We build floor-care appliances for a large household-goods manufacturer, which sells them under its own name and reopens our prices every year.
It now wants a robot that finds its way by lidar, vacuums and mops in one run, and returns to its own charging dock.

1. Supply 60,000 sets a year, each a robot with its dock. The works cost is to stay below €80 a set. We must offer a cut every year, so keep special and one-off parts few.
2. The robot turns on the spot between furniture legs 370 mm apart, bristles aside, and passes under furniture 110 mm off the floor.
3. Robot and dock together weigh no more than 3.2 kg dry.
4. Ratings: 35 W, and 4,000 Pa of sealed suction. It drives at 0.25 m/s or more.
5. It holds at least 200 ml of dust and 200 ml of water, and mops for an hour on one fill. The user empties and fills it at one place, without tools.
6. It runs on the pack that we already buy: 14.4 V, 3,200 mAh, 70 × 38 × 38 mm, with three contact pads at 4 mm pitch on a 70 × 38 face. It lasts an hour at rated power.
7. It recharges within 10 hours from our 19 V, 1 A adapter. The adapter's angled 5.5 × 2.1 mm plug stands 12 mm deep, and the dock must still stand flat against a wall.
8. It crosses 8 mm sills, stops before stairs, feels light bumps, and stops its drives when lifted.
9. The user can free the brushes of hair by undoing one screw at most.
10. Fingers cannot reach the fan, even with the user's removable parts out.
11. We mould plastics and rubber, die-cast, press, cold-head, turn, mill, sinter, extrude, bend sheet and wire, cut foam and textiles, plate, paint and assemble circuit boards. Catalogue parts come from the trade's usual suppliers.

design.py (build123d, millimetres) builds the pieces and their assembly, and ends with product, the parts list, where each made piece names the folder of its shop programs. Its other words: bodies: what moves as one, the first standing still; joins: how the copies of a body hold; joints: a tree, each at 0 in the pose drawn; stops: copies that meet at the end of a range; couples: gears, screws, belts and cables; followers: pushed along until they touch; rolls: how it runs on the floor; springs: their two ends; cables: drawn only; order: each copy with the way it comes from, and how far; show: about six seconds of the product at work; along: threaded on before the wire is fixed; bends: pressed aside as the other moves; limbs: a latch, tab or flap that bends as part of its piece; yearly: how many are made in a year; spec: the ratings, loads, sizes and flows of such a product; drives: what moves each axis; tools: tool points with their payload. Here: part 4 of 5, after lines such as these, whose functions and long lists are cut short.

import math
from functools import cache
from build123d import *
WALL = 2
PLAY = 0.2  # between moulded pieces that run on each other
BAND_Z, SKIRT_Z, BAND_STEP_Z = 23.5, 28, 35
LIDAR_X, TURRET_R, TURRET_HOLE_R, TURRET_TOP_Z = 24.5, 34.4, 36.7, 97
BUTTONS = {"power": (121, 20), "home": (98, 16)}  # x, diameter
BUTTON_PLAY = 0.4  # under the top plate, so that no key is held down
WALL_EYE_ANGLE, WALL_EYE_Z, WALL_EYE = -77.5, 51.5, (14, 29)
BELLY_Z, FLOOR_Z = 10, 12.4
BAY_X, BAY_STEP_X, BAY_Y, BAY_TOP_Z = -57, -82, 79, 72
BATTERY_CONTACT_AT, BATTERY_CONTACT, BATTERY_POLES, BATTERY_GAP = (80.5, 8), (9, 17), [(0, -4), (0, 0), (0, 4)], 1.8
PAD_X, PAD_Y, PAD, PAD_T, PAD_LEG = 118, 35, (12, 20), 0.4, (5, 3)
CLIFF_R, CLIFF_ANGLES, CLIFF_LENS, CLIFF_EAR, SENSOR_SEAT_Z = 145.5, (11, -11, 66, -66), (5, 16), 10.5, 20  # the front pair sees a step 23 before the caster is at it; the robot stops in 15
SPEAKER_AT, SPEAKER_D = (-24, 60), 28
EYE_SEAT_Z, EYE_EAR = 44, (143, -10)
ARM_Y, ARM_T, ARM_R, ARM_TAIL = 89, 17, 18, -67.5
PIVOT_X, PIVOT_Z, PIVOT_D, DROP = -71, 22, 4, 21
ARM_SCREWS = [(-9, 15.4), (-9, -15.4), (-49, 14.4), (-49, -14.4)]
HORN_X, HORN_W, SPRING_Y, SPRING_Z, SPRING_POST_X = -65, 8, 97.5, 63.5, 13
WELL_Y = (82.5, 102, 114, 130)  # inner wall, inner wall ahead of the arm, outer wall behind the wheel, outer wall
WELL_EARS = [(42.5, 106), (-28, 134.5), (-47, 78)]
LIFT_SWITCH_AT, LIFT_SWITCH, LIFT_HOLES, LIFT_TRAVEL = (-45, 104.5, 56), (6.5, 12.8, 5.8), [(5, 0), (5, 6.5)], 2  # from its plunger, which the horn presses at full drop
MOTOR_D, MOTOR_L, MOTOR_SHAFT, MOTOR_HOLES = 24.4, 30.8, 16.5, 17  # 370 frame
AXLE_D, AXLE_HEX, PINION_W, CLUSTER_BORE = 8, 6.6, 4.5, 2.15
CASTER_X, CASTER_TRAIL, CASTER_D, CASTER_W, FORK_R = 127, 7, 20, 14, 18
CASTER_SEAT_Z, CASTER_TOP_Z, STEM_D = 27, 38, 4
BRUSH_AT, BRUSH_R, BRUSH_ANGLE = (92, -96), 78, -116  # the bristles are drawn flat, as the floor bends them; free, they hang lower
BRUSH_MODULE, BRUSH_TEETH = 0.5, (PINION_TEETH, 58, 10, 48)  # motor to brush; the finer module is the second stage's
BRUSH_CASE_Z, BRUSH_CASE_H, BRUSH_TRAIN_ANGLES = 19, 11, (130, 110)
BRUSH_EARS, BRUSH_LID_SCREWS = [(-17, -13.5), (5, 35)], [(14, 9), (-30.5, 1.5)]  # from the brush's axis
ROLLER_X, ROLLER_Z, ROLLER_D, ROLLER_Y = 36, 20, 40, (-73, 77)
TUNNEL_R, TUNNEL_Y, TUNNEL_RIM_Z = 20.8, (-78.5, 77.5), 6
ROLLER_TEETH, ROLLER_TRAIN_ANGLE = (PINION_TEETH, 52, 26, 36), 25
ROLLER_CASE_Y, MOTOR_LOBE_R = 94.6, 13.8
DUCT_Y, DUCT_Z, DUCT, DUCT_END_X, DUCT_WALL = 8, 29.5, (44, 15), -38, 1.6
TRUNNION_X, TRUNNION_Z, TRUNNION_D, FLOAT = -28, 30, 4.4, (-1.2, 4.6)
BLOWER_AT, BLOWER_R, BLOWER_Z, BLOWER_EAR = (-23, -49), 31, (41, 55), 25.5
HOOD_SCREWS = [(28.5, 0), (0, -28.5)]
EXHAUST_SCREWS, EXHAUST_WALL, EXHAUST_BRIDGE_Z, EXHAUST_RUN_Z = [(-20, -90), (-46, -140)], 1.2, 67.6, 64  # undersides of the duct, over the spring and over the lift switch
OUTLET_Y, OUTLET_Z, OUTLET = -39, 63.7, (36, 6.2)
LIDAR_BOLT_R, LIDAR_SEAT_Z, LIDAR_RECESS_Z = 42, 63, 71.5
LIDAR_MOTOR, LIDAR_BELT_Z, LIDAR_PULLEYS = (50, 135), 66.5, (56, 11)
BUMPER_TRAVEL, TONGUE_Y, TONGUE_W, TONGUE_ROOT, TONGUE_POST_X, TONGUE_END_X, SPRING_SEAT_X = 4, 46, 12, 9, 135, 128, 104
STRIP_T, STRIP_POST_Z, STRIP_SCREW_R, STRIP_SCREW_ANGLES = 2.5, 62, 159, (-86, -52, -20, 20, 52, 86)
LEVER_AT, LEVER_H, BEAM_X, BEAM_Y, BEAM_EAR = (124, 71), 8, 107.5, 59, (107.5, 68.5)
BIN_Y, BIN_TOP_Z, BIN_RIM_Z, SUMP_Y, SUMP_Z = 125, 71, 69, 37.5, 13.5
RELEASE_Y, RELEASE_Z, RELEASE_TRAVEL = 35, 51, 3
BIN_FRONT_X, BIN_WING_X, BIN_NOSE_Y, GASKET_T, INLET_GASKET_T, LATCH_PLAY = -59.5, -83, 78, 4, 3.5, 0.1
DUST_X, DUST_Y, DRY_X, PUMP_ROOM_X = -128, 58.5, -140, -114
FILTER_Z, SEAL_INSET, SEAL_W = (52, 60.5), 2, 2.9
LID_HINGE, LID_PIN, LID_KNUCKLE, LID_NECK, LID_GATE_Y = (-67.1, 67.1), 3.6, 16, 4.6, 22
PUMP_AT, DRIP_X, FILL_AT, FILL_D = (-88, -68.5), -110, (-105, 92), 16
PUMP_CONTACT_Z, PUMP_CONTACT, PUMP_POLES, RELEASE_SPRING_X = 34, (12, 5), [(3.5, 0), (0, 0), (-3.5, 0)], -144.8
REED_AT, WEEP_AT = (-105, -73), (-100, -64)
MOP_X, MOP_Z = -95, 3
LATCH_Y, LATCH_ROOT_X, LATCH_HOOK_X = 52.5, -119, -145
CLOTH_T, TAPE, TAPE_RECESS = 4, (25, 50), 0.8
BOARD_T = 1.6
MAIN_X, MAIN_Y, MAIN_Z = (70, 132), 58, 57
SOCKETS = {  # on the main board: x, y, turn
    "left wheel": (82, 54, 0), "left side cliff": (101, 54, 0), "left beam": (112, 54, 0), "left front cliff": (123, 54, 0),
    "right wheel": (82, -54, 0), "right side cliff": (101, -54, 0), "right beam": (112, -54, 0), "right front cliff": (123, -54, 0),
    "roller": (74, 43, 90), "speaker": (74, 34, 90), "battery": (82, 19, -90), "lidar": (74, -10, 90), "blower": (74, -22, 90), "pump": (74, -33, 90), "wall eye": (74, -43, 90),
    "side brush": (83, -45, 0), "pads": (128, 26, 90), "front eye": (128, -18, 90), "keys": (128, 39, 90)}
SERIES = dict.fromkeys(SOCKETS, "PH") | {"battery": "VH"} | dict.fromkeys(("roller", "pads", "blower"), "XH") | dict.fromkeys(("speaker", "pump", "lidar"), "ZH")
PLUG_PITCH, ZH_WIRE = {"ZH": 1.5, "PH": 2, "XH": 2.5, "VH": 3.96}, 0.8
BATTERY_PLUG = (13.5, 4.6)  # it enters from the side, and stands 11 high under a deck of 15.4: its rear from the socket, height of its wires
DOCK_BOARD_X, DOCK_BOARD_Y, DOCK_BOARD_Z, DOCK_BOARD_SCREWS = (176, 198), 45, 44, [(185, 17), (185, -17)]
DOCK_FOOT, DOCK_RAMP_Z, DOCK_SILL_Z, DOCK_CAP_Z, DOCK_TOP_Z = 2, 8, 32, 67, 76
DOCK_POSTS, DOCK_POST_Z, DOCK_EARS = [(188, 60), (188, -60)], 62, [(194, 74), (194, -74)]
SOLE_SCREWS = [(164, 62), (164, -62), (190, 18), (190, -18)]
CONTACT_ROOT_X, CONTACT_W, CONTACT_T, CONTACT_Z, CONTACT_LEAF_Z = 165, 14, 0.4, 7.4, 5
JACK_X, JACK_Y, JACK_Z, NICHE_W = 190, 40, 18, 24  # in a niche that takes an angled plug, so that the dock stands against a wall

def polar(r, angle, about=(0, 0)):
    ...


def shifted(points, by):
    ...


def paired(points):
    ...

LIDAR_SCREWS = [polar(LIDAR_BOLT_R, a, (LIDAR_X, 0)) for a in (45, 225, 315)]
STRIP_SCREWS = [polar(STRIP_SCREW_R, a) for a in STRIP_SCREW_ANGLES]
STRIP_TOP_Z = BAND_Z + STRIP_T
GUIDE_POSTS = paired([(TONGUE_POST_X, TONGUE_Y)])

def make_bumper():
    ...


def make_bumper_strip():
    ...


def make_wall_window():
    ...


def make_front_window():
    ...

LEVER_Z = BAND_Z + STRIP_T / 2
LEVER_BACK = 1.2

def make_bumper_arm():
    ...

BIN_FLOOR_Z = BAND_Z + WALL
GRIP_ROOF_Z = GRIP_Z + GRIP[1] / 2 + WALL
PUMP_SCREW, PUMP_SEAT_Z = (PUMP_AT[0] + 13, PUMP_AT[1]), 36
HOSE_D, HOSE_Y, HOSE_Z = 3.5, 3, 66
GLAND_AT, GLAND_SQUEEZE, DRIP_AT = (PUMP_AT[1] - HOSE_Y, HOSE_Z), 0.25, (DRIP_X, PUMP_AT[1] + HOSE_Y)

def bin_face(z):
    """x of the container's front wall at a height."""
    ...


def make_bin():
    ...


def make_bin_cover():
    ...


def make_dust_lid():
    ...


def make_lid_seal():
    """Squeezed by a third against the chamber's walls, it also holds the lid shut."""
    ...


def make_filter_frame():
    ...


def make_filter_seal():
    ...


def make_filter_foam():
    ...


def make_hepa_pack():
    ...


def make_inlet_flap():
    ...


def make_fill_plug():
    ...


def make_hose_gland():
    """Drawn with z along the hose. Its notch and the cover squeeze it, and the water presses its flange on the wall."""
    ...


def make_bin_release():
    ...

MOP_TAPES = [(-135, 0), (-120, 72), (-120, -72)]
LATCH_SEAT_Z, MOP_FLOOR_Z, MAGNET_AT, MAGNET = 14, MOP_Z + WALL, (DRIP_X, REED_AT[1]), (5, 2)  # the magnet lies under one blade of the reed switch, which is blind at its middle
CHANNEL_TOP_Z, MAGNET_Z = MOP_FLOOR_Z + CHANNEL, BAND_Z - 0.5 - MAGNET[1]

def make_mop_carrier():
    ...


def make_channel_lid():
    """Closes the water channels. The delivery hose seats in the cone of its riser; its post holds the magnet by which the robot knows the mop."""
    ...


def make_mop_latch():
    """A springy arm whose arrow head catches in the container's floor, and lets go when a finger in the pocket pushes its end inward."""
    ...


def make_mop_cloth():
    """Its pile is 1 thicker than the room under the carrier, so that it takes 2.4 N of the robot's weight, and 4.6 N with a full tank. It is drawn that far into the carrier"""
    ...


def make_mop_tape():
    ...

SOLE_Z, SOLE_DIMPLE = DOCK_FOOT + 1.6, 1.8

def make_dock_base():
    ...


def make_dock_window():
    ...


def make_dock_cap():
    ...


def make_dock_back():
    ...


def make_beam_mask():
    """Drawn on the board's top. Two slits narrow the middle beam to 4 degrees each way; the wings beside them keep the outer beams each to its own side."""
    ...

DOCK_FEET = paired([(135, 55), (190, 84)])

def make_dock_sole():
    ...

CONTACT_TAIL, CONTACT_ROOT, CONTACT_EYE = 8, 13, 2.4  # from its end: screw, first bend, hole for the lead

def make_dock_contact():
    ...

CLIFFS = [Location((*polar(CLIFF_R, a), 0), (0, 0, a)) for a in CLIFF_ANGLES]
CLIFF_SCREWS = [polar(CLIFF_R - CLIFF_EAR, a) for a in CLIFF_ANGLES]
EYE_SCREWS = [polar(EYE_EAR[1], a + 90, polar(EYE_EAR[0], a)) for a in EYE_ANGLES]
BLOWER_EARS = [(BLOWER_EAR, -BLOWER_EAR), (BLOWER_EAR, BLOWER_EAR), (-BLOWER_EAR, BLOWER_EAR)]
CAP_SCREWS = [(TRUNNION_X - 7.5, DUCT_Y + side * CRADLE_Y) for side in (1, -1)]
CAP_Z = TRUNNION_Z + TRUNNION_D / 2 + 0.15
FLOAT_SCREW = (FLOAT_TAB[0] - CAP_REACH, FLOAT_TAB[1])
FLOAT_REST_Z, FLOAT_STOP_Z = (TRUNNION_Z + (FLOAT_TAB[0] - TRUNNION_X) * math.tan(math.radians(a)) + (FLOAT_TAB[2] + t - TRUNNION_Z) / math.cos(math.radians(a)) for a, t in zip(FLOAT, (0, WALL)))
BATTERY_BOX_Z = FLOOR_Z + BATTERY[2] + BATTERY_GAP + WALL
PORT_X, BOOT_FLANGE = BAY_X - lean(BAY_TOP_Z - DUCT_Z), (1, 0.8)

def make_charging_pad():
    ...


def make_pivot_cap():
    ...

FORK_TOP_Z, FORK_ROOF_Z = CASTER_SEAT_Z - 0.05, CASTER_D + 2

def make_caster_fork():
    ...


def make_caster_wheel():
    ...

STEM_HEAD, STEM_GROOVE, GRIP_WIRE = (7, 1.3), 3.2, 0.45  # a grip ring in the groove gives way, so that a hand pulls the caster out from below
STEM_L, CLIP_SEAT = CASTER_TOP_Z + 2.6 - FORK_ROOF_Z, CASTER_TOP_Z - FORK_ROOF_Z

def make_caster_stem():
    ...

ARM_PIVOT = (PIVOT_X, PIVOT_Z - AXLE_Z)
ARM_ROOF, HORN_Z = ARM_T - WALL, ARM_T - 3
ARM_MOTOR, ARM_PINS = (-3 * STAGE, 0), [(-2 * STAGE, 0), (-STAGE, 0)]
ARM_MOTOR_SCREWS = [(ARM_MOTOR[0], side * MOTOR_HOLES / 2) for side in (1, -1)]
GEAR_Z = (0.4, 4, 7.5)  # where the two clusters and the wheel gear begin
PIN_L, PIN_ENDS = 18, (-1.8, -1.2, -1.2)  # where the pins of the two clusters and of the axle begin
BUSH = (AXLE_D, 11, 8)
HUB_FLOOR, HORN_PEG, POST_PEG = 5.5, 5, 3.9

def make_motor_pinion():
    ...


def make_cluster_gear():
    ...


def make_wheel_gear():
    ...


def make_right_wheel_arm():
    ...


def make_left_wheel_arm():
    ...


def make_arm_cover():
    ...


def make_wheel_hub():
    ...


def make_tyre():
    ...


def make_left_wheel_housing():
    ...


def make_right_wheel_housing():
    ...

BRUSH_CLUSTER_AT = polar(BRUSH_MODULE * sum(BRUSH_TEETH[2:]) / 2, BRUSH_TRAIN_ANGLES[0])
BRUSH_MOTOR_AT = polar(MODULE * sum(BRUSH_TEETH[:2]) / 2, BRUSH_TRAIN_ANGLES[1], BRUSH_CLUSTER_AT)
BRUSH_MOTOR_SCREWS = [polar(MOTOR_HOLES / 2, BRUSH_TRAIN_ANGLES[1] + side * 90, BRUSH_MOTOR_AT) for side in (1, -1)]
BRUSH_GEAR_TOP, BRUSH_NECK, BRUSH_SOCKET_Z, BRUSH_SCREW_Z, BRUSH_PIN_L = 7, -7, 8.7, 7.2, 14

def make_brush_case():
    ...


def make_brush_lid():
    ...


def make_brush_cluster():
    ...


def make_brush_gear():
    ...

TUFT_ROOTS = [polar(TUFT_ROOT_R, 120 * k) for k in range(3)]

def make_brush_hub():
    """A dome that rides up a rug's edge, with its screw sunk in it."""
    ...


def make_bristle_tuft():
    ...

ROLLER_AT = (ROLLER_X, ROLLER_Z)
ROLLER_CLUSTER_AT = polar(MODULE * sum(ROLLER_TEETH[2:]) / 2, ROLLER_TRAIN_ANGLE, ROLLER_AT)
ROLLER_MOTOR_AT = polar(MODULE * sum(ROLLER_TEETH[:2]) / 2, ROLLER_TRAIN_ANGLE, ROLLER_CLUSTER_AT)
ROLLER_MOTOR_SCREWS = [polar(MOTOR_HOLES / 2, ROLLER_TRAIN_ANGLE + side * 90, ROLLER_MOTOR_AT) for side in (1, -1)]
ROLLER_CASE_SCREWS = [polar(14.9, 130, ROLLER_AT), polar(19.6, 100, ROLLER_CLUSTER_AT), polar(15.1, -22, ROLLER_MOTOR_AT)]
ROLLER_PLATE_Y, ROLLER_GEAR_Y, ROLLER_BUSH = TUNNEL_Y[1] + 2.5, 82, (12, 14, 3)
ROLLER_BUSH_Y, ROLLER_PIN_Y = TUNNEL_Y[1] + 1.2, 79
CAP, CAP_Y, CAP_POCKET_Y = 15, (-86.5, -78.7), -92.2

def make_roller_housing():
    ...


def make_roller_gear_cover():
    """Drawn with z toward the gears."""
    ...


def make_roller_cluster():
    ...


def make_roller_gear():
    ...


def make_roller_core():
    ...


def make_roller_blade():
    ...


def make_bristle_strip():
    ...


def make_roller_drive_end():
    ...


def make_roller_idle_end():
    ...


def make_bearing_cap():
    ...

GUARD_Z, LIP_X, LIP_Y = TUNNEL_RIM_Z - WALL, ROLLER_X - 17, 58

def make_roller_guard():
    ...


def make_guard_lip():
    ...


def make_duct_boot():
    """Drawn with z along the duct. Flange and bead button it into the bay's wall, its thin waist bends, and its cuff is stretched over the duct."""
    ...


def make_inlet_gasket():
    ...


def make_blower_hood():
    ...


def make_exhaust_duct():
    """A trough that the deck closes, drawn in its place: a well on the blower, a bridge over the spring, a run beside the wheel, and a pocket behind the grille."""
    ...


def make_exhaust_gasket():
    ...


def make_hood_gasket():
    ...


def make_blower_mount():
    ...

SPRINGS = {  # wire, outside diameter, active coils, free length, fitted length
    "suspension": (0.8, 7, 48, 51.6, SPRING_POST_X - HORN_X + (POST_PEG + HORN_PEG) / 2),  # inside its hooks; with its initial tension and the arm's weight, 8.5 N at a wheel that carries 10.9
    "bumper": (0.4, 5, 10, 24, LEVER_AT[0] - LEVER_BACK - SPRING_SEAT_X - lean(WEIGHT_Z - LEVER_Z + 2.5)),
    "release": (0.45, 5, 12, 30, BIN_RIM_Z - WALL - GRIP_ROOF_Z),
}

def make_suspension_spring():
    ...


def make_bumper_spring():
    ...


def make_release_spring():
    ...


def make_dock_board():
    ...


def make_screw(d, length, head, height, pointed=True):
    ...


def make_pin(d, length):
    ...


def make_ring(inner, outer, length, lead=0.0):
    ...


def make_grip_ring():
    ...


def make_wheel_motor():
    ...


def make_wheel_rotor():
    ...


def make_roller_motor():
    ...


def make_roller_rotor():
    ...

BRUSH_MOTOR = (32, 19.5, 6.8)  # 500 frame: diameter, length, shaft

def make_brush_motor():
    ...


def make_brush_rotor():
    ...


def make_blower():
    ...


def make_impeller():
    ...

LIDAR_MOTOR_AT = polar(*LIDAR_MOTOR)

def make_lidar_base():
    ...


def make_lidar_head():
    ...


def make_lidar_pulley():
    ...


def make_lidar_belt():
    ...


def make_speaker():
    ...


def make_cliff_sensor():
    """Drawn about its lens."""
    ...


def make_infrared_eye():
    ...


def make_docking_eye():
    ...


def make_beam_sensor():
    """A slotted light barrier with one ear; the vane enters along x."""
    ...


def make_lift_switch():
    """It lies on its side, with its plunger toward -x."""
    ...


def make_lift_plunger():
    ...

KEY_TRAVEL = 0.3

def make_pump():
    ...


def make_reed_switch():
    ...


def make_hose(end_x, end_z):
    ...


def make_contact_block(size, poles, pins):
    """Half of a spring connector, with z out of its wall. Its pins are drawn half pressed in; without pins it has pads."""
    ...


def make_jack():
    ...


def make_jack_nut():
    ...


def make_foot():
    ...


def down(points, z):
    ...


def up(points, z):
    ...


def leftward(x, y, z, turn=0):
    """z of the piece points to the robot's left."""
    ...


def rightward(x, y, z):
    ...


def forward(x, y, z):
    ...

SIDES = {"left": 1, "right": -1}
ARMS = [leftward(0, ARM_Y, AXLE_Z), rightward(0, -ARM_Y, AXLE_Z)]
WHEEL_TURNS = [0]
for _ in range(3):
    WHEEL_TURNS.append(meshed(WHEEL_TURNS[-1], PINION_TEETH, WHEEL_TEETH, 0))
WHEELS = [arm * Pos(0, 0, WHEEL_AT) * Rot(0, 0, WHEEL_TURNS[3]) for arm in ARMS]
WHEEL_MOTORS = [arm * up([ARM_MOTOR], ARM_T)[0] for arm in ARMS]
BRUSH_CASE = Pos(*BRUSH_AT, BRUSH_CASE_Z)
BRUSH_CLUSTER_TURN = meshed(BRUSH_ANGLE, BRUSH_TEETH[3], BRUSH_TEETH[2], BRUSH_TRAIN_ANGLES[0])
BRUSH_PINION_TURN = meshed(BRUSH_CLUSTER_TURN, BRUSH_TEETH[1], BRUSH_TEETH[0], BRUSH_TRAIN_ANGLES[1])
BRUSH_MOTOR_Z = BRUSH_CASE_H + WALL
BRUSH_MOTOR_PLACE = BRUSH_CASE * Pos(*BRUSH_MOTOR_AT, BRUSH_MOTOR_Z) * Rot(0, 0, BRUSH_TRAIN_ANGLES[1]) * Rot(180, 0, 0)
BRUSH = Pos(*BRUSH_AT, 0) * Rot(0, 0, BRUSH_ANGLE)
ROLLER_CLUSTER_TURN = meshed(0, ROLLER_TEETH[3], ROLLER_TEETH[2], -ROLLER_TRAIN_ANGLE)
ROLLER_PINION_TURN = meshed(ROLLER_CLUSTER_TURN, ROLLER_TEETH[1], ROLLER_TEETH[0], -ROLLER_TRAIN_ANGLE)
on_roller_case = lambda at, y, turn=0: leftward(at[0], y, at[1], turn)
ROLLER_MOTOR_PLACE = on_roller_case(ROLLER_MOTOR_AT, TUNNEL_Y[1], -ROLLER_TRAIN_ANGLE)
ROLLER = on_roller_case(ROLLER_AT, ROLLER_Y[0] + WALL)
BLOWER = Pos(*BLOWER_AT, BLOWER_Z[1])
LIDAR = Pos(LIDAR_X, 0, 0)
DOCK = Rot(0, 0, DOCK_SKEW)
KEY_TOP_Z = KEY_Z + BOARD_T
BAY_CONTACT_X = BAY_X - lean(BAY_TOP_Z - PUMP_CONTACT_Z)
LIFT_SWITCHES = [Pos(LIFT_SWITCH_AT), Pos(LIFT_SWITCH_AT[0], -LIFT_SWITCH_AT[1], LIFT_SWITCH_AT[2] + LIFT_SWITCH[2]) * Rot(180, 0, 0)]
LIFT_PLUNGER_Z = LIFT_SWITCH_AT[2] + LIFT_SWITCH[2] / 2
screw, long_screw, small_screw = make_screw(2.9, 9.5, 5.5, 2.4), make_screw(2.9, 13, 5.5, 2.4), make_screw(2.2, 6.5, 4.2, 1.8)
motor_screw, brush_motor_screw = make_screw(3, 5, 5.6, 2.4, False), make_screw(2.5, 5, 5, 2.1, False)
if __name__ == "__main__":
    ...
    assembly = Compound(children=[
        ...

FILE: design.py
        *[place * make_charging_pad() for place in down(paired([(PAD_X, PAD_Y)]), BELLY_Z - PAD_T)],  # Charging pad
        Pos(*SPEAKER_AT, FLOOR_Z) * make_speaker(),  # Speaker-1
        *[place * make_cliff_sensor() for place in CLIFFS],  # Cliff sensor
        *[place * small_screw for place in down(CLIFF_SCREWS, SENSOR_SEAT_Z + WALL)],  # Cliff sensor screw
        Rot(0, 0, WALL_EYE_ANGLE) * make_infrared_eye(),  # Infrared eye-1
        Location() * make_docking_eye(),  # Docking eye-1
        *[place * screw for place in down(EYE_SCREWS, EYE_SEAT_Z + WALL)],  # Eye screw

        LIDAR * make_lidar_base(),  # Lidar base-1
        LIDAR * make_lidar_head(),  # Lidar head-1
        LIDAR * Pos(*LIDAR_MOTOR_AT) * make_lidar_pulley(),  # Lidar pulley-1
        LIDAR * make_lidar_belt(),  # Lidar belt-1
        *[place * screw for place in up(LIDAR_SCREWS, LIDAR_SEAT_Z - WALL)],  # Lidar screw

        Location() * make_bumper(),  # Bumper-1
        Location() * make_bumper_strip(),  # Bumper strip-1
        *[place * make_screw(2.2, 9.5, 4.2, 1.8) for place in up(STRIP_SCREWS, STRIP_POST_Z - WALL)],  # Strip screw
        Rot(0, 0, WALL_EYE_ANGLE) * make_wall_window(),  # Wall window-1
        Location() * make_front_window(),  # Front window-1
        *[place * make_bumper_arm() for place in (Pos(*LEVER_AT, LEVER_Z), Pos(LEVER_AT[0], -LEVER_AT[1], LEVER_Z) * Rot(180, 0, 0))],  # Bumper arm
        *[forward(LEVER_AT[0] - LEVER_BACK - SPRINGS["bumper"][4], side * TONGUE_Y, LEVER_Z) * make_bumper_spring() for side in SIDES.values()],  # Bumper spring
        *[place * make_ring(3.2, 9, 0.8) for place in down(GUIDE_POSTS, STRIP_TOP_Z + PLAY) + down(paired([LEVER_AT]), LEVER_Z + LEVER_H / 2 + PLAY)],  # Guide washer
        *[place * screw for place in down(GUIDE_POSTS, STRIP_TOP_Z + 1) + down(paired([LEVER_AT]), LEVER_Z + LEVER_H / 2 + 1)],  # Guide screw
        *[Pos(BEAM_X, side * BEAM_Y, SENSOR_SEAT_Z) * Rot(0, 0, 90 - 90 * side) * make_beam_sensor() for side in SIDES.values()],  # Beam sensor
        *[place * small_screw for place in down(paired([BEAM_EAR]), SENSOR_SEAT_Z + WALL)],  # Beam sensor screw

        ARMS[0] * make_left_wheel_arm(),  # Left wheel arm-1
        ARMS[1] * make_right_wheel_arm(),  # Right wheel arm-1
        *[arm * make_arm_cover() for arm in ARMS],  # Arm cover
        *[arm * place * small_screw for arm in ARMS for place in up(ARM_SCREWS, -WALL)],  # Arm screw
        *[place * make_wheel_motor() for place in WHEEL_MOTORS],  # Wheel motor
        *[place * make_wheel_rotor() for place in WHEEL_MOTORS],  # Wheel rotor
        *[arm * place * motor_screw for arm in ARMS for place in up(ARM_MOTOR_SCREWS, ARM_ROOF)],  # Wheel motor screw
        *[arm * Pos(*ARM_MOTOR, ARM_T - MOTOR_SHAFT) * make_motor_pinion() for arm in ARMS],  # Motor pinion
        *[arm * Pos(*pin, z) * Rot(0, 0, turn) * make_cluster_gear() for arm in ARMS for pin, z, turn in zip(ARM_PINS, GEAR_Z, WHEEL_TURNS[1:])],  # Cluster gear
        *[arm * Pos(*pin, end) * make_pin(2, PIN_L) for arm in ARMS for pin, end in zip(ARM_PINS, PIN_ENDS)],  # Gear pin
        *[arm * Pos(0, 0, GEAR_Z[2]) * Rot(0, 0, WHEEL_TURNS[3]) * make_wheel_gear() for arm in ARMS],  # Wheel gear
        *[arm * Pos(0, 0, PIN_ENDS[2]) * make_pin(3, 20) for arm in ARMS],  # Axle pin
        *[arm * Pos(0, 0, ARM_T - 1) * make_ring(*BUSH, 0.3) for arm in ARMS],  # Bush
        *[place * make_wheel_hub() for place in WHEELS],  # Wheel hub
        *[place * make_tyre() for place in WHEELS],  # Tyre
        *[place * Pos(0, 0, HUB_FLOOR + WALL) * screw for place in WHEELS],  # Hub screw
        *[arm * Pos(ARM_PIVOT[0], -side * ARM_PIVOT[1], WELL_Y[0] - 1 - ARM_Y) * make_pin(PIVOT_D, 30) for arm, side in zip(ARMS, SIDES.values())],  # Pivot shaft
        Location() * make_left_wheel_housing(),  # Left wheel housing-1
        Location() * make_right_wheel_housing(),  # Right wheel housing-1
        *[Pos(x, side * y, PIVOT_Z + WALL) * screw for side in SIDES.values() for x, y in WELL_EARS],  # Housing screw
        *[forward(HORN_X - HORN_PEG / 2, side * SPRING_Y, SPRING_Z) * make_suspension_spring() for side in SIDES.values()],  # Suspension spring
        *[place * make_lift_switch() for place in LIFT_SWITCHES],  # Lift switch
        *[forward(x, y, LIFT_PLUNGER_Z) * make_lift_plunger() for x, y in paired([LIFT_SWITCH_AT[:2]])],  # Lift plunger
        *[place * make_screw(2, 9.5, 3.8, 1.6) for place in down(paired(shifted(LIFT_HOLES[1:], LIFT_SWITCH_AT)), LIFT_SWITCH_AT[2] + LIFT_SWITCH[2])],  # Switch screw

        Pos(CASTER_X, 0, 0) * make_caster_fork(),  # Caster fork-1
        Pos(CASTER_X, 0, FORK_ROOF_Z) * make_caster_stem(),  # Caster stem-1
        Pos(CASTER_X, 0, FORK_ROOF_Z + CLIP_SEAT + 0.05 + GRIP_WIRE / 2) * make_grip_ring(),  # Caster clip-1
        leftward(CASTER_X - CASTER_TRAIL, 0, CASTER_D / 2) * make_caster_wheel(),  # Caster wheel-1
        leftward(CASTER_X - CASTER_TRAIL, -10, CASTER_D / 2) * make_pin(3, 20),  # Caster axle-1

        BRUSH_CASE * make_brush_case(),  # Brush case-1
        BRUSH_CASE * Pos(0, 0, BRUSH_CASE_H) * make_brush_lid(),  # Brush lid-1
        *[BRUSH_CASE * place * small_screw for place in down(BRUSH_LID_SCREWS, BRUSH_MOTOR_Z)],  # Brush lid screw
        *[BRUSH_CASE * place * screw for place in down(BRUSH_EARS, WALL)],  # Brush case screw
        BRUSH_MOTOR_PLACE * make_brush_motor(),  # Brush motor-1
        BRUSH_CASE * Pos(*BRUSH_MOTOR_AT, BRUSH_MOTOR_Z) * Rot(0, 0, BRUSH_PINION_TURN) * Rot(180, 0, 0) * make_brush_rotor(),  # Brush rotor-1
        *[BRUSH_CASE * place * brush_motor_screw for place in up(BRUSH_MOTOR_SCREWS, BRUSH_CASE_H)],  # Brush motor screw
        BRUSH_CASE * Pos(*BRUSH_MOTOR_AT, BRUSH_MOTOR_Z - BRUSH_MOTOR[2]) * Rot(0, 0, BRUSH_PINION_TURN) * make_motor_pinion(),  # Motor pinion-4
        BRUSH_CASE * Pos(*BRUSH_CLUSTER_AT, WALL + 0.1) * Rot(0, 0, BRUSH_CLUSTER_TURN) * make_brush_cluster(),  # Brush cluster-1
        BRUSH_CASE * Pos(*BRUSH_CLUSTER_AT, 0) * make_pin(2, BRUSH_PIN_L),  # Brush pin-1
        BRUSH * Pos(0, 0, BRUSH_CASE_Z + BRUSH_GEAR_TOP) * Rot(180, 0, 0) * make_brush_gear(),  # Brush gear-1
        BRUSH_CASE * Pos(0, 0, BRUSH_NECK) * make_ring(*BUSH, 0.3),  # Bush-3
        BRUSH * make_brush_hub(),  # Brush hub-1
        *[BRUSH * Pos(*root) * Rot(0, 0, 120 * k) * make_bristle_tuft() for k, root in enumerate(TUFT_ROOTS)],  # Bristle tuft
        up([BRUSH_AT], BRUSH_SCREW_Z)[0] * screw,  # Brush screw-1

        Location() * make_roller_housing(),  # Roller housing-1
        rightward(0, ROLLER_CASE_Y, 0) * make_roller_gear_cover(),  # Roller gear cover-1
        *[on_roller_case(at, ROLLER_CASE_Y + WALL) * small_screw for at in ROLLER_CASE_SCREWS],  # Roller cover screw
        ROLLER_MOTOR_PLACE * make_roller_motor(),  # Roller motor-1
        on_roller_case(ROLLER_MOTOR_AT, TUNNEL_Y[1], ROLLER_PINION_TURN) * make_roller_rotor(),  # Roller rotor-1
        *[on_roller_case(at, ROLLER_PLATE_Y) * make_screw(3, 6, 5.6, 2.4, False) for at in ROLLER_MOTOR_SCREWS],  # Roller motor screw
        on_roller_case(ROLLER_MOTOR_AT, TUNNEL_Y[1] + MOTOR_SHAFT - PINION_W, ROLLER_PINION_TURN) * make_motor_pinion(),  # Motor pinion-3
        on_roller_case(ROLLER_CLUSTER_AT, ROLLER_GEAR_Y, ROLLER_CLUSTER_TURN) * make_roller_cluster(),  # Roller cluster-1
        on_roller_case(ROLLER_CLUSTER_AT, ROLLER_PIN_Y) * make_pin(2, PIN_L),  # Gear pin-5
        on_roller_case(ROLLER_AT, ROLLER_GEAR_Y) * make_roller_gear(),  # Roller gear-1
        on_roller_case(ROLLER_AT, ROLLER_BUSH_Y) * make_ring(*ROLLER_BUSH, 0.3),  # Roller bush-1
        ROLLER * make_roller_core(),  # Roller core-1
        *[ROLLER * Rot(0, 0, a) * make_roller_blade() for a in (0, 120, 240)],  # Roller blade
        *[ROLLER * Rot(0, 0, a) * make_bristle_strip() for a in (60, 180, 300)],  # Bristle strip
        on_roller_case(ROLLER_AT, ROLLER_Y[1] - WALL) * make_roller_drive_end(),  # Roller drive end-1
        ROLLER * Rot(180, 0, 0) * make_roller_idle_end(),  # Roller idle end-1
        on_roller_case(ROLLER_AT, CAP_Y[0] + WALL) * make_ring(5, 6.9, 5),  # Bearing inner ring-1
        on_roller_case(ROLLER_AT, CAP_Y[0] + WALL) * make_ring(6.95, 11, 5),  # Bearing outer ring-1
        on_roller_case(ROLLER_AT, CAP_Y[0]) * make_bearing_cap(),  # Bearing cap-1
        Location() * make_roller_guard(),  # Roller guard-1
        rightward(LIP_X - 2, 0, GUARD_Z) * make_guard_lip(),  # Guard lip-1
        *[place * make_pivot_cap() for place in down(CAP_SCREWS, CAP_Z) + down([FLOAT_SCREW], FLOAT_STOP_Z)],  # Pivot cap
        *[place * small_screw for place in down(CAP_SCREWS, CAP_Z + WALL) + down([FLOAT_SCREW], FLOAT_STOP_Z + WALL)],  # Pivot cap screw
        forward(0, DUCT_Y, DUCT_Z) * make_duct_boot(),  # Duct boot-1
        forward(PORT_X - INLET_GASKET_T, DUCT_Y, DUCT_Z) * make_inlet_gasket(),  # Inlet gasket-1

        BLOWER * make_blower(),  # Blower-1
        BLOWER * make_impeller(),  # Impeller-1
        *[place * make_blower_mount() for place in down(shifted(BLOWER_EARS, BLOWER_AT), BLOWER_Z[0] - 2)],  # Blower mount
        *[place * long_screw for place in down(shifted(BLOWER_EARS, BLOWER_AT), BLOWER_Z[0] + WALL)],  # Blower screw
        BLOWER * make_blower_hood(),  # Blower hood-1
        Location() * make_exhaust_duct(),  # Exhaust duct-1
        BLOWER * Pos(0, 0, -1) * make_exhaust_gasket(),  # Exhaust gasket-1
        *[place * small_screw for place in down(shifted(HOOD_SCREWS, BLOWER_AT), BLOWER_Z[1] + WALL) + up(EXHAUST_SCREWS[:1], EXHAUST_BRIDGE_Z) + up(EXHAUST_SCREWS[1:], EXHAUST_RUN_Z)],  # Duct screw
        forward(BAY_X - GASKET_T, OUTLET_Y, OUTLET_Z) * make_hood_gasket(),  # Hood gasket-1
        forward(BAY_CONTACT_X, PUMP_AT[1], PUMP_CONTACT_Z) * Rot(0, 180, 0) * make_contact_block(PUMP_CONTACT, PUMP_POLES, BAY_CONTACT_X - bin_face(PUMP_CONTACT_Z) - 0.8),  # Bay contact-1

        Location() * make_bin(),  # Bin-1
        Location() * make_bin_cover(),  # Bin cover-1
        Location() * make_dust_lid(),  # Dust lid-1
        Pos(0, 0, BIN_RIM_Z - 2) * make_lid_seal(),  # Lid seal-1
        Location() * make_filter_frame(),  # Filter frame-1
        Pos(0, 0, FILTER_Z[1] - 4.6) * make_filter_seal(),  # Filter seal-1
        Pos(0, 0, FILTER_Z[0] + 1.4) * make_filter_foam(),  # Filter foam-1
        Pos(0, 0, FILTER_Z[0] + 3.4) * make_hepa_pack(),  # HEPA pack-1
        forward(bin_face(DUCT_Z) - WALL, DUCT_Y, DUCT_Z) * make_inlet_flap(),  # Inlet flap-1
        Pos(*FILL_AT, BIN_RIM_Z) * make_fill_plug(),  # Fill plug-1
        Location() * make_bin_release(),  # Bin release-1
        Pos(RELEASE_SPRING_X, 0, GRIP_ROOF_Z) * make_release_spring(),  # Release spring-1
        Location() * make_pump(),  # Pump-1
        Pos(*PUMP_SCREW, PUMP_SEAT_Z + WALL) * small_screw,  # Pump screw-1

        Pos(0, PUMP_AT[1] - HOSE_Y, 0) * make_hose(PUMP_ROOM_X - 7, BIN_FLOOR_Z + 1.5),  # Suction hose-1
        Pos(0, PUMP_AT[1] + HOSE_Y, 0) * make_hose(DRIP_X, BAND_Z - 1.1),  # Delivery hose-1
        forward(PUMP_ROOM_X - 1.8, *GLAND_AT) * make_hose_gland(),  # Hose gland-1
        Pos(*REED_AT, BIN_FLOOR_Z) * make_reed_switch(),  # Reed switch-1
        forward(bin_face(PUMP_CONTACT_Z), PUMP_AT[1], PUMP_CONTACT_Z) * make_contact_block(PUMP_CONTACT, PUMP_POLES, 0),  # Bin contact-1
        Location() * make_mop_carrier(),  # Mop carrier-1
        Location() * make_channel_lid(),  # Channel lid-1
        Pos(*MAGNET_AT, MAGNET_Z) * make_pin(*MAGNET),  # Mop magnet-1
        *[place * make_mop_latch() for place in down(paired([(LATCH_ROOT_X, LATCH_Y)]), 0)],  # Mop latch
        *[place * small_screw for place in down(paired([(LATCH_ROOT_X, LATCH_Y)]), LATCH_SEAT_Z + WALL)],  # Latch screw
        *[place * make_mop_tape() for place in down(MOP_TAPES, MOP_Z + TAPE_RECESS - 1)],  # Mop tape
        Location() * make_mop_cloth(),  # Mop cloth-1

        DOCK * make_dock_base(),  # Dock base-1
        DOCK * make_dock_window(),  # Dock window-1
        DOCK * make_dock_cap(),  # Dock cap-1
        DOCK * make_dock_back(),  # Dock back-1
        DOCK * make_dock_sole(),  # Dock sole-1
        *[DOCK * place * screw for place in up(DOCK_POSTS, DOCK_POST_Z - WALL) + up(DOCK_EARS, DOCK_SILL_Z - WALL - 2.5)],  # Dock screw
        *[DOCK * place * small_screw for place in up(SOLE_SCREWS, DOCK_FOOT + SOLE_DIMPLE)],  # Sole screw
        *[DOCK * place * make_foot() for place in down(DOCK_FEET, DOCK_FOOT)],  # Dock foot
        *[DOCK * place * Rot(0, 0, 180) * make_dock_contact() for place in down(paired([(CONTACT_ROOT_X + CONTACT_TAIL, PAD_Y)]), CONTACT_Z - CONTACT_T)],  # Dock contact
        *[DOCK * place * small_screw for place in up(paired([(CONTACT_ROOT_X, PAD_Y)]), CONTACT_Z - CONTACT_T)],  # Contact screw
        DOCK * Pos(0, 0, DOCK_BOARD_Z) * make_dock_board(),  # Dock board-1
        DOCK * Pos(0, 0, DOCK_BOARD_Z + BOARD_T) * make_beam_mask(),  # Beam mask-1
        *[DOCK * place * make_screw(2.2, 9.5, 4.2, 1.8) for place in down(DOCK_BOARD_SCREWS, DOCK_BOARD_Z + 2 * BOARD_T)],  # Dock board screw
        DOCK * forward(JACK_X, JACK_Y, JACK_Z) * make_jack(),  # Jack-1
        DOCK * forward(JACK_X - WALL - 4, JACK_Y, JACK_Z) * make_jack_nut(),  # Jack nut-1
    ])


# ======== The product
def made(name, material, finish, **more):
    return {name: {"folder": name.lower().replace(" ", "_"), "material": material, "finish": finish, **more}}


def bought(what, *names, **more):
    return {name: {"bought": what, **more} for name in names}


def copies(name, *numbers):
    """copies("Pin", 3) is the first three; copies("Pin", 2, 4) runs from the second to the fourth."""
    first, last = numbers if len(numbers) == 2 else (1, numbers[0])
    return [f"{name}-{k}" for k in range(first, last + 1)]


def ones(*names):
    return [f"{name}-1" for name in names]


def tapped(d, pitch, centres, top, depth):
    return [{"male": False, "d": d, "pitch": pitch, "from": [x, y, top], "to": [x, y, top - depth]} for x, y in centres]


def hinge(name, on, moves, at, axis, **more):
    return {"name": name, "type": "hinge", "on": on, "moves": moves, "at": list(at), "axis": list(axis), **more}


def slide(name, on, moves, at, axis, span, **more):
    return {"name": name, "type": "slide", "on": on, "moves": moves, "at": list(at), "axis": list(axis), "range": list(span), **more}


def put(names, way=None, travel=40, **more):
    return {"put": [names] if isinstance(names, str) else names, **({"from": list(way), "travel": travel} if way else {}), **more}


def group(name, *steps):
    return {"group": name, "steps": list(steps)}


def harness(colours, points, ends=None, tags=None, body="chassis", first=None, d=1):
    """One wire of each colour, side by side through points, from its own tag and to its own end where these are given. The first point may lie on another body."""
    names, across, wires = colours.split(), Plane((0, 0, 0), z_dir=(1, 1, 2)), []
    for k, name in enumerate(names):
        offset = across.from_local_coords(polar(d * (0.4 + 0.12 * len(names)) * (len(names) > 1), 360 * k / len(names)))
        path = [Vector(p) for p in tags[k:k + 1]] if tags else []
        path += [Vector(p) + offset for p in points] + ([Vector(p) for p in ends[k]] if ends else [])
        ways = [(b - a).normalized() for a, b in zip([path[0], *path], [*path[1:], path[-1]])]
        wires.append({"d": d, "finish": f"{name} rubber", "through": [[first if first and not n else body, list(p), list(w)] for n, (p, w) in enumerate(zip(path, ways))]})
    return wires


def into(socket, count, *pins):
    """The way down into each pin of a socket on the main board."""
    x, y, turn = SOCKETS[socket]
    places = [polar(PLUG_PITCH[SERIES[socket]] * (pin - (count + 1) / 2), turn, (x, y)) for pin in pins or range(1, count + 1)]
    return [[(*p, MAIN_Z + 7), (*p, MAIN_Z + BOARD_T)] for p in places]


def battery_lead(colour, y0, y1):
    """From the battery's contact under the main board, round its rear edge and into the plug."""
    low, high, plug = BATTERY_BOX_Z + 1, MAIN_Z + BOARD_T + BATTERY_PLUG[1], SOCKETS["battery"][0] - BATTERY_PLUG[0]
    way = [(BATTERY_CONTACT_AT[0] - BATTERY_CONTACT[0] / 2, y0, low), (69, y0 + 2, low + 0.3), (63.5, (y0 + y1) / 2 + 2, (low + high) / 2), (65, y1 - 1, high - 0.5), (plug, y1, high), (SOCKETS["battery"][0], y1, high)]
    return harness(colour, way, d=1.6)


def motor_tags(place, d, length):
    return [(place * Pos(side * (d / 2 - 2.5), 0, -length - 2)).position for side in (1, -1)]


def poles(x):
    return [(x, PUMP_AT[1] + y, PUMP_CONTACT_Z) for y, _ in PUMP_POLES]


def on_dock(*points):
    return [tuple((DOCK * Pos(p)).position) for p in points]


X, Y, Z, BACK, RIGHT, BELOW = (1, 0, 0), (0, 1, 0), (0, 0, 1), (-1, 0, 0), (0, -1, 0), (0, 0, -1)
WHITE, DARK, BLACK, GREY, SMOKED, NATURAL = "#f3f3f5 plastic", "#35343b plastic", "#121114 plastic", "#cfccd8 plastic", "#2c2a32 plastic", "#ece8dc plastic"
POM = "acetal (POM)"
POWER, SENSOR = "red black", "red yellow black"
OUTING = 320
MOTOR_THREADS = paired([(0, MOTOR_HOLES / 2)])
WHEEL_MOTOR = "DC motor RK-370, 14.4 V 6 W, 5400 rpm, with Hall encoder"
ROLLER_MOTOR = "DC motor RK-370, 14.4 V 9 W, 7200 rpm"
SIDE_MOTOR = "DC motor RF-500, 14.4 V 1.5 W, 4500 rpm"
FAN = "brushless blower motor with impeller, 14.4 V 22 W, 22000 rpm at full flow, 28000 rpm and 4000 Pa sealed, with driver, speed input and speed output"
LIDAR_UNIT = "triangulation lidar 360 deg, 5 V 2 W, with motor and belt"
TACT, MICRO = "tactile switch 6 x 6 x 5, 2.5 N", "micro switch with pin plunger, stroke 2, trips at 0.8, 30 V 0.1 A"
DOCK_COPIES = [*ones("Dock base", "Dock window", "Dock cap", "Dock back", "Dock sole", "Dock board", "Beam mask", "Jack", "Jack nut"), *copies("Dock screw", 4), *copies("Sole screw", 4),
               *copies("Dock foot", 4), *copies("Dock contact", 2), *copies("Contact screw", 2), *copies("Dock board screw", 2)]

pieces = {
    **made("Chassis", "ABS", DARK), **made("Upper shell", "ABS", WHITE), **made("Top plate", "ABS", WHITE), **made("Turret cap", "ABS", WHITE),
    **made("Power button", "ABS", "#7d7a8c plastic"), **made("Home button", "ABS", "#7d7a8c plastic"), **made("Battery door", "ABS V0", DARK), **made("Counterweight", "mild steel S235", "zinc steel"),
    **made("Bumper", "ABS", WHITE), **made("Bumper strip", "ABS", DARK), **made("Wall window", "PC", BLACK), **made("Front window", "PC", BLACK),
    **made("Bumper arm", POM, BLACK),  # filled with carbon black, so that its vane stops infrared light
    **made("Bumper spring", "spring steel", "steel"), **made("Charging pad", "brass C260", "nickel", set=True),
    **made("Left wheel arm", "ABS", DARK), **made("Right wheel arm", "ABS", DARK), **made("Arm cover", "ABS", DARK),
    **made("Left wheel housing", "ABS", DARK), **made("Right wheel housing", "ABS", DARK), **made("Suspension spring", "spring steel", "steel"),
    **made("Motor pinion", "sintered steel", "steel"), **made("Cluster gear", POM, NATURAL), **made("Wheel gear", "PA6", NATURAL),
    **made("Wheel hub", "ABS", DARK), **made("Tyre", "TPE", "black rubber"),
    **made("Caster fork", "PA6", BLACK), **made("Caster wheel", POM, WHITE), **made("Caster stem", "cold-heading steel C10C", "zinc steel"),
    **made("Brush case", "ABS", DARK), **made("Brush lid", "ABS", DARK),
    **made("Brush cluster", POM, NATURAL), **made("Brush gear", "PA6", NATURAL), **made("Brush hub", "PA6", BLACK),
    **made("Roller housing", "ABS", DARK), **made("Roller gear cover", POM, BLACK), **made("Roller cluster", POM, NATURAL), **made("Roller gear", "PA6", NATURAL),
    **made("Roller core", "ABS", "#d9541e plastic"), **made("Roller blade", "TPE", "#d9541e plastic"), **made("Roller drive end", "ABS", GREY), **made("Roller idle end", "ABS", GREY),
    **made("Bearing cap", "ABS", GREY), **made("Roller guard", "ABS", DARK), **made("Guard lip", "rubber EPDM", "black rubber"), **made("Pivot cap", POM, NATURAL),
    **made("Duct boot", "silicone", "grey rubber"), **made("Blower hood", "ABS", DARK), **made("Exhaust duct", "ABS", DARK), **made("Exhaust gasket", "foam", "black rubber"),
    **made("Hood gasket", "foam", "black rubber"), **made("Inlet gasket", "foam", "black rubber"), **made("Blower mount", "rubber EPDM", "black rubber"),
    **made("Lid seal", "foam", "black rubber"), **made("Filter seal", "foam", "black rubber"),
    **made("Bin", "ABS", SMOKED), **made("Bin cover", "ABS", SMOKED), **made("Dust lid", "ABS", SMOKED), **made("Filter frame", "ABS", GREY), **made("Filter foam", "foam", "black rubber"),
    **made("Inlet flap", "silicone", "grey rubber"), **made("Fill plug", "silicone", "black rubber"), **made("Hose gland", "silicone", "grey rubber"),
    **made("Bin release", "ABS", "#56545e plastic"), **made("Release spring", "stainless steel 304", "steel"),
    **made("Mop carrier", "ABS", GREY), **made("Channel lid", "ABS", GREY), **made("Mop latch", POM, "#56545e plastic"), **made("Mop cloth", "fabric", "light grey fabric"),
    **made("Main board", "FR4", "FR4"), **made("Key board", "FR4", "FR4"), **made("Dock board", "FR4", "FR4"),
    **made("Dock base", "ABS", "#222126 plastic"), **made("Dock window", "PC", "#060607 plastic"), **made("Dock cap", "ABS", "#2d2c34 plastic"), **made("Dock back", "ABS", BLACK),
    **made("Dock sole", "ABS", BLACK), **made("Beam mask", "ABS", BLACK), **made("Dock contact", "phosphor bronze", "nickel", flexible=True),

    **bought("TAPPING 2.9x9.5", "Shell screw", "Turret screw", "Main board screw", "Door screw", "Eye screw", "Lidar screw", "Guide screw", "Hub screw", "Housing screw", "Brush case screw", "Brush screw", "Dock screw"),
    **bought("TAPPING 2.9x13", "Blower screw"), **bought("TAPPING 2.9x22", "Weight screw"), **bought("TAPPING 2.2x9.5", "Strip screw", "Dock board screw"), **bought("TAPPING 2x9.5", "Switch screw"),
    **bought("TAPPING 2.2x6.5", "Key board screw", "Cliff sensor screw", "Beam sensor screw", "Arm screw", "Brush lid screw", "Roller cover screw", "Pivot cap screw", "Duct screw", "Pump screw",
             "Latch screw", "Sole screw", "Contact screw"),
    **bought("ISO7045 M3x5", "Wheel motor screw"), **bought("ISO7045 M3x6", "Roller motor screw"), **bought("ISO7045 M2.5x5", "Brush motor screw"),  # all with a locking patch
    **bought("ISO2338 2x18", "Gear pin"), **bought("ISO2338 2x14", "Brush pin"), **bought("ISO2338 3x20", "Axle pin"), **bought("ISO2338 4x30", "Pivot shaft"),
    **bought("knurled pin 3 x 20", "Caster axle", finish="zinc steel", material="mild steel S235"),  # its knurl of 3.2 bites into one cheek; drawn smooth
    **bought("grip ring of spring wire 0.45, for a caster stem of 4", "Caster clip", finish="steel", material="spring steel", flexible=True),
    **bought("BEARING 685", "Bearing inner ring", "Bearing outer ring"), **bought("FOOT 10x2", "Dock foot"),
    **bought("JACK 5.5x2.1", "Jack"), **bought("ISO4035 M8x1", "Jack nut"),
    **bought("large washer ISO 7093, 3.2 x 9 x 0.8", "Guide washer", finish="zinc steel", material="mild steel S235"),
    **bought("oil-filled bush 8 x 11 x 8", "Bush", finish="bronze", material="sintered bronze"), **bought("oil-filled bush 12 x 14 x 3", "Roller bush", finish="bronze", material="sintered bronze"),
    **bought(WHEEL_MOTOR, "Wheel motor", finish="zinc steel", grams=56, threads=tapped(3, 0.5, MOTOR_THREADS, 0, 4)), **bought(WHEEL_MOTOR, "Wheel rotor", finish="steel", grams=2),
    **bought(ROLLER_MOTOR, "Roller motor", finish="zinc steel", grams=56, threads=tapped(3, 0.5, MOTOR_THREADS, 0, 4)), **bought(ROLLER_MOTOR, "Roller rotor", finish="steel", grams=1),
    **bought(SIDE_MOTOR, "Brush motor", finish="zinc steel", grams=44, threads=tapped(2.5, 0.45, MOTOR_THREADS, 0, 4)), **bought(SIDE_MOTOR, "Brush rotor", finish="steel", grams=0.6),
    **bought(FAN, "Blower", finish=BLACK, material="PBT-GF30", grams=125), **bought(FAN, "Impeller", finish=NATURAL, material="PBT-GF30", grams=25),
    **bought(LIDAR_UNIT, "Lidar base", finish=BLACK, material="ABS", grams=105), **bought(LIDAR_UNIT, "Lidar head", finish="#26242e plastic", material="ABS", grams=60),
    **bought(LIDAR_UNIT, "Lidar pulley", finish=NATURAL, grams=4), **bought(LIDAR_UNIT, "Lidar belt", finish="black rubber", material="rubber", grams=1),
    **bought("Li-ion pack 4S1P 18650 in a V0 case, 14.4 V 3200 mAh, with protection board, fuse, thermistor and three contact pads", "Battery", finish="#2a62b8 plastic", grams=200),
    **bought("loudspeaker 28 mm, 8 ohm 1 W", "Speaker", finish=BLACK, grams=7), **bought("infrared cliff sensor 3.3 V", "Cliff sensor", finish=BLACK, material="PC", grams=3),
    **bought("infrared emitter and receiver module 3.3 V", "Infrared eye", finish=BLACK, material="PC", grams=3), **bought("slotted light barrier 3.3 V", "Beam sensor", finish=BLACK, material="PC", grams=1),
    **bought("pair of infrared receivers with dividing vane, 3.3 V", "Docking eye", finish=BLACK, material="PC", grams=3),
    **bought("reed switch 14 x 3 x 3, potted, 30 V 0.5 A", "Reed switch", finish=BLACK, grams=0.3), **bought("neodymium disc magnet 5 x 2", "Mop magnet", finish="nickel", grams=0.3),
    **bought(MICRO, "Lift switch", finish=BLACK, grams=0.9), **bought(MICRO, "Lift plunger", finish="red plastic", grams=0.05), **bought(TACT, "Key switch", finish="steel", grams=0.2), **bought(TACT, "Key plunger", finish=BLACK, grams=0.1),
    **bought("peristaltic water pump 5 V 0.8 W, 3 ml/min", "Pump", finish=NATURAL, grams=15),  # at rest its rollers shut the tube, so that the tank cannot siphon
    **bought("silicone hose 2.2 x 3.5, 85 long", "Suction hose", finish="clear", material="silicone", tube=HOSE_D), **bought("silicone hose 2.2 x 3.5, 75 long", "Delivery hose", finish="clear", material="silicone", tube=HOSE_D),
    **bought("spring-pin connector, 3 poles, 1 A, stroke 2", "Bay contact", finish=BLACK, grams=1), **bought("pad connector, 3 poles, 1 A", "Bin contact", finish=BLACK, grams=1),
    **bought("spring-pin connector, 3 poles, 5 A, V0 body", "Battery contact", finish=BLACK, grams=2),  # its pins stand more than 3 from the chassis
    **bought("pleated HEPA H12 pack 110 x 60 x 5", "HEPA pack", finish="white paint", material="felt", grams=8),
    **bought("nylon bristle tuft with ferrule", "Bristle tuft", finish=BLACK, material="PA6", flexible=True), **bought("nylon strip brush, 146 long", "Bristle strip", finish=BLACK, material="PA6", grams=3),
    **bought("hook-and-loop tape 25 x 50, hook side self-adhesive", "Mop tape", finish="white paint", material="fabric"),
}

bodies = {
    "chassis": ["Chassis-1"],
    "bumper": [*ones("Bumper", "Bumper strip", "Wall window", "Front window"), *copies("Strip screw", 6)],
    "lidar head": ["Lidar head-1"], "lidar pulley": ["Lidar pulley-1"], "impeller": ["Impeller-1"],
    "power button": ["Power button-1", "Key plunger-1"], "home button": ["Home button-1", "Key plunger-2"],
    "caster fork": ones("Caster fork", "Caster stem", "Caster clip", "Caster axle"), "caster wheel": ["Caster wheel-1"],
    "side brush": [*ones("Brush gear", "Brush hub", "Brush screw"), *copies("Bristle tuft", 3)], "brush cluster": ["Brush cluster-1"], "brush rotor": ["Brush rotor-1", "Motor pinion-4"],
    "roller housing": [*ones("Roller housing", "Roller gear cover", "Roller motor", "Roller bush", "Bearing outer ring", "Bearing cap", "Roller guard", "Guard lip"), "Gear pin-5",
                       *copies("Roller cover screw", 3), *copies("Roller motor screw", 2)],
    "roller": [*ones("Roller gear", "Roller core", "Roller drive end", "Roller idle end", "Bearing inner ring"), *copies("Roller blade", 3), *copies("Bristle strip", 3)],
    "roller cluster": ["Roller cluster-1"], "roller rotor": ["Roller rotor-1", "Motor pinion-3"],
    "bin": [*ones("Bin", "Bin cover", "Filter frame", "Filter seal", "Filter foam", "HEPA pack", "Inlet flap", "Fill plug", "Release spring", "Pump", "Pump screw", "Suction hose", "Delivery hose", "Bin contact",
                  "Hose gland", "Reed switch", "Mop carrier", "Channel lid", "Mop magnet", "Mop cloth"), *copies("Mop latch", 2), *copies("Latch screw", 2), *copies("Mop tape", 3)],
    "release": ["Bin release-1"], "dust lid": ones("Dust lid", "Lid seal"), "dock": DOCK_COPIES,
}
joints = [
    hinge("lidar", "chassis", "lidar head", (LIDAR_X, 0, LIDAR_SEAT_Z + 4), Z),
    hinge("lidar motor", "chassis", "lidar pulley", (*polar(*LIDAR_MOTOR, (LIDAR_X, 0)), LIDAR_SEAT_Z - 5), Z),
    hinge("fan", "chassis", "impeller", (*BLOWER_AT, BLOWER_Z[0] - 5), Z),
    hinge("side brush", "chassis", "side brush", (*BRUSH_AT, BRUSH_CASE_Z - 3), Z),
    hinge("brush cluster", "chassis", "brush cluster", (*shifted([BRUSH_CLUSTER_AT], BRUSH_AT)[0], BRUSH_CASE_Z + 6), Z),
    hinge("brush rotor", "chassis", "brush rotor", (*shifted([BRUSH_MOTOR_AT], BRUSH_AT)[0], BRUSH_CASE_Z + 20), Z),
    hinge("roller float", "chassis", "roller housing", (TRUNNION_X, DUCT_Y, TRUNNION_Z), RIGHT, range=list(FLOAT), lifted=True, holds_by="load"),  # it rests on the floor, and follows it
    hinge("roller", "roller housing", "roller", (ROLLER_X, 0, ROLLER_Z), Y),
    hinge("roller cluster", "roller housing", "roller cluster", (ROLLER_CLUSTER_AT[0], ROLLER_GEAR_Y + 5, ROLLER_CLUSTER_AT[1]), Y),
    hinge("roller rotor", "roller housing", "roller rotor", (ROLLER_MOTOR_AT[0], TUNNEL_Y[1] - 10, ROLLER_MOTOR_AT[1]), Y),
    hinge("caster swivel", "chassis", "caster fork", (CASTER_X, 0, CASTER_SEAT_Z + 5), Z),
    hinge("caster wheel", "caster fork", "caster wheel", (CASTER_X - CASTER_TRAIL, 0, CASTER_D / 2), Y),
    slide("dock", "chassis", "dock", (PAD_X, 0, BELLY_Z), X, (0, OUTING), loose=True),
    slide("bumper", "chassis", "bumper", (TONGUE_POST_X, 0, LEVER_Z), BACK, (0, BUMPER_TRAVEL)),  # a hit on one side also rocks it in its slots
    slide("release", "bin", "release", (RELEASE_SPRING_X, 0, RELEASE_Z + 8), BELOW, (0, RELEASE_TRAVEL)),
    slide("bin", "chassis", "bin", (BAY_STEP_X, 0, BAND_Z), BACK, (0, 110), comes_out=True, after={"release": RELEASE_TRAVEL}),
    hinge("dust lid", "bin", "dust lid", (LID_HINGE[0], 0, LID_HINGE[1]), Y, range=[0, 90], after={"release": RELEASE_TRAVEL, "bin": 110}, holds_by=ones("Lid seal", "Bin")),
    # a button only rests on its plunger, and rises through its play without it
    *[slide(f"{name} button", "chassis", f"{name} button", (x, 0, KEY_TOP_Z + 3), BELOW, (-BUTTON_PLAY, KEY_TRAVEL), holds_by=[f"Key switch-{k}", f"Key plunger-{k}"]) for k, (name, (x, _)) in enumerate(BUTTONS.items(), 1)],
]
gear_pair = lambda follows, drive, ratio, *between: {"follows": follows, "drive": drive, "ratio": -ratio, "between": list(between)}
couples = [
    {"follows": "lidar motor", "drive": "lidar", "between": ones("Lidar pulley", "Lidar head"), "belt": "Lidar belt-1"},
    gear_pair("brush cluster", "side brush", BRUSH_TEETH[3] / BRUSH_TEETH[2], "Brush cluster-1", "Brush gear-1"),
    gear_pair("brush rotor", "brush cluster", BRUSH_TEETH[1] / BRUSH_TEETH[0], "Motor pinion-4", "Brush cluster-1"),
    gear_pair("roller cluster", "roller", ROLLER_TEETH[3] / ROLLER_TEETH[2], "Roller cluster-1", "Roller gear-1"),
    gear_pair("roller rotor", "roller cluster", ROLLER_TEETH[1] / ROLLER_TEETH[0], "Motor pinion-3", "Roller cluster-1"),
]
drives = [
    {"joint": "lidar", "by": ones("Lidar base", "Lidar pulley"), "rated": 0.005, "peak": 0.02, "speed": 1800},
    {"joint": "fan", "by": ones("Blower", "Impeller"), "rated": 0.007, "peak": 0.012, "speed": 168000},
    {"joint": "side brush", "by": ones("Brush motor", "Brush rotor"), "rated": 0.035, "peak": 0.12, "speed": 1160},
    {"joint": "roller", "by": ones("Roller motor", "Roller rotor"), "rated": 0.04, "peak": 0.18, "speed": 7200},
]
stop = lambda joint, at, *between: {"joint": joint, "at": at, "between": list(between)}
stops = [
    stop("roller float", FLOAT[0], "Roller housing-1", "Chassis-1"), *[stop("roller float", FLOAT[1], "Roller housing-1", c) for c in ("Upper shell-1", "Pivot cap-3")],
    stop("bumper", 0, "Bumper strip-1", "Chassis-1"), stop("bumper", BUMPER_TRAVEL, "Bumper strip-1", "Chassis-1"),
    stop("release", 0, "Bin release-1", "Bin cover-1"), stop("release", RELEASE_TRAVEL, "Bin release-1", "Bin-1"),
    stop("bin", 0, "Bin-1", "Chassis-1"), stop("dust lid", 0, "Dust lid-1", "Filter frame-1"),
    *[s for k, name in enumerate(BUTTONS, 1) for s in (stop(f"{name} button", -BUTTON_PLAY, f"{name.title()} button-1", "Top plate-1"), stop(f"{name} button", KEY_TRAVEL, f"Key plunger-{k}", f"Key switch-{k}"))],
]
springs = [{"copy": "Release spring-1", "from": ["bin", [RELEASE_SPRING_X, 0, GRIP_ROOF_Z]], "to": ["release", [RELEASE_SPRING_X, 0, BIN_RIM_Z - WALL]]}]
joins = [
    ["Top plate-1", "Upper shell-1", "snap"], ["Speaker-1", "Chassis-1", "glue"], ["Hood gasket-1", "Blower hood-1", "glue"], ["Exhaust gasket-1", "Exhaust duct-1", "glue"],
    *[[c, "Chassis-1", "glue"] for c in ones("Bay contact", "Battery contact", "Inlet gasket")], ["Duct boot-1", "Chassis-1", "snap"],
    ["Wall window-1", "Bumper-1", "glue"], ["Front window-1", "Bumper-1", "glue"],
    ["Caster stem-1", "Caster fork-1", "press"], ["Caster axle-1", "Caster fork-1", "press"], ["Caster clip-1", "Caster stem-1", "snap"],
    ["Bush-3", "Brush case-1", "press"], ["Motor pinion-4", "Brush rotor-1", "glue"], *[[c, "Brush hub-1", "glue"] for c in copies("Bristle tuft", 3)],
    ["Motor pinion-3", "Roller rotor-1", "glue"], ["Roller bush-1", "Roller housing-1", "press"], ["Roller drive end-1", "Roller core-1", "glue"], ["Roller idle end-1", "Roller core-1", "glue"],
    ["Bearing inner ring-1", "Roller idle end-1", "press"], ["Bearing outer ring-1", "Bearing cap-1", "press"], ["Roller guard-1", "Roller housing-1", "snap"], ["Guard lip-1", "Roller guard-1", "glue"],
    ["Bin cover-1", "Bin-1", "weld"], ["Inlet flap-1", "Bin-1", "snap"], ["Fill plug-1", "Bin cover-1", "snap"], ["Bin contact-1", "Bin-1", "glue"],
    ["Hose gland-1", "Suction hose-1", "press"], ["Reed switch-1", "Bin-1", "glue"], ["Channel lid-1", "Mop carrier-1", "weld"], ["Mop magnet-1", "Channel lid-1", "glue"],
    ["Lid seal-1", "Dust lid-1", "glue"], ["Filter seal-1", "Filter frame-1", "glue"], ["HEPA pack-1", "Filter frame-1", "glue"],
    ["Suction hose-1", "Pump-1", "press"], ["Delivery hose-1", "Pump-1", "press"], *[[c, "Bin-1", "snap"] for c in copies("Mop latch", 2)],
    *[j for c in copies("Mop tape", 3) for j in ([c, "Mop carrier-1", "glue"], [c, "Mop cloth-1", "sew"])],  # the tape's two halves peel apart
    *[[c, "Dock sole-1", "glue"] for c in copies("Dock foot", 4)], *[[c, "Key board-1", "solder"] for c in copies("Key switch", 2)],
    *[[c, "Chassis-1", "stake"] for c in copies("Charging pad", 2)],  # its legs are folded over, not upset
]
followers, wheel_groups, wheel_steps, side_cables = [], [], [], []
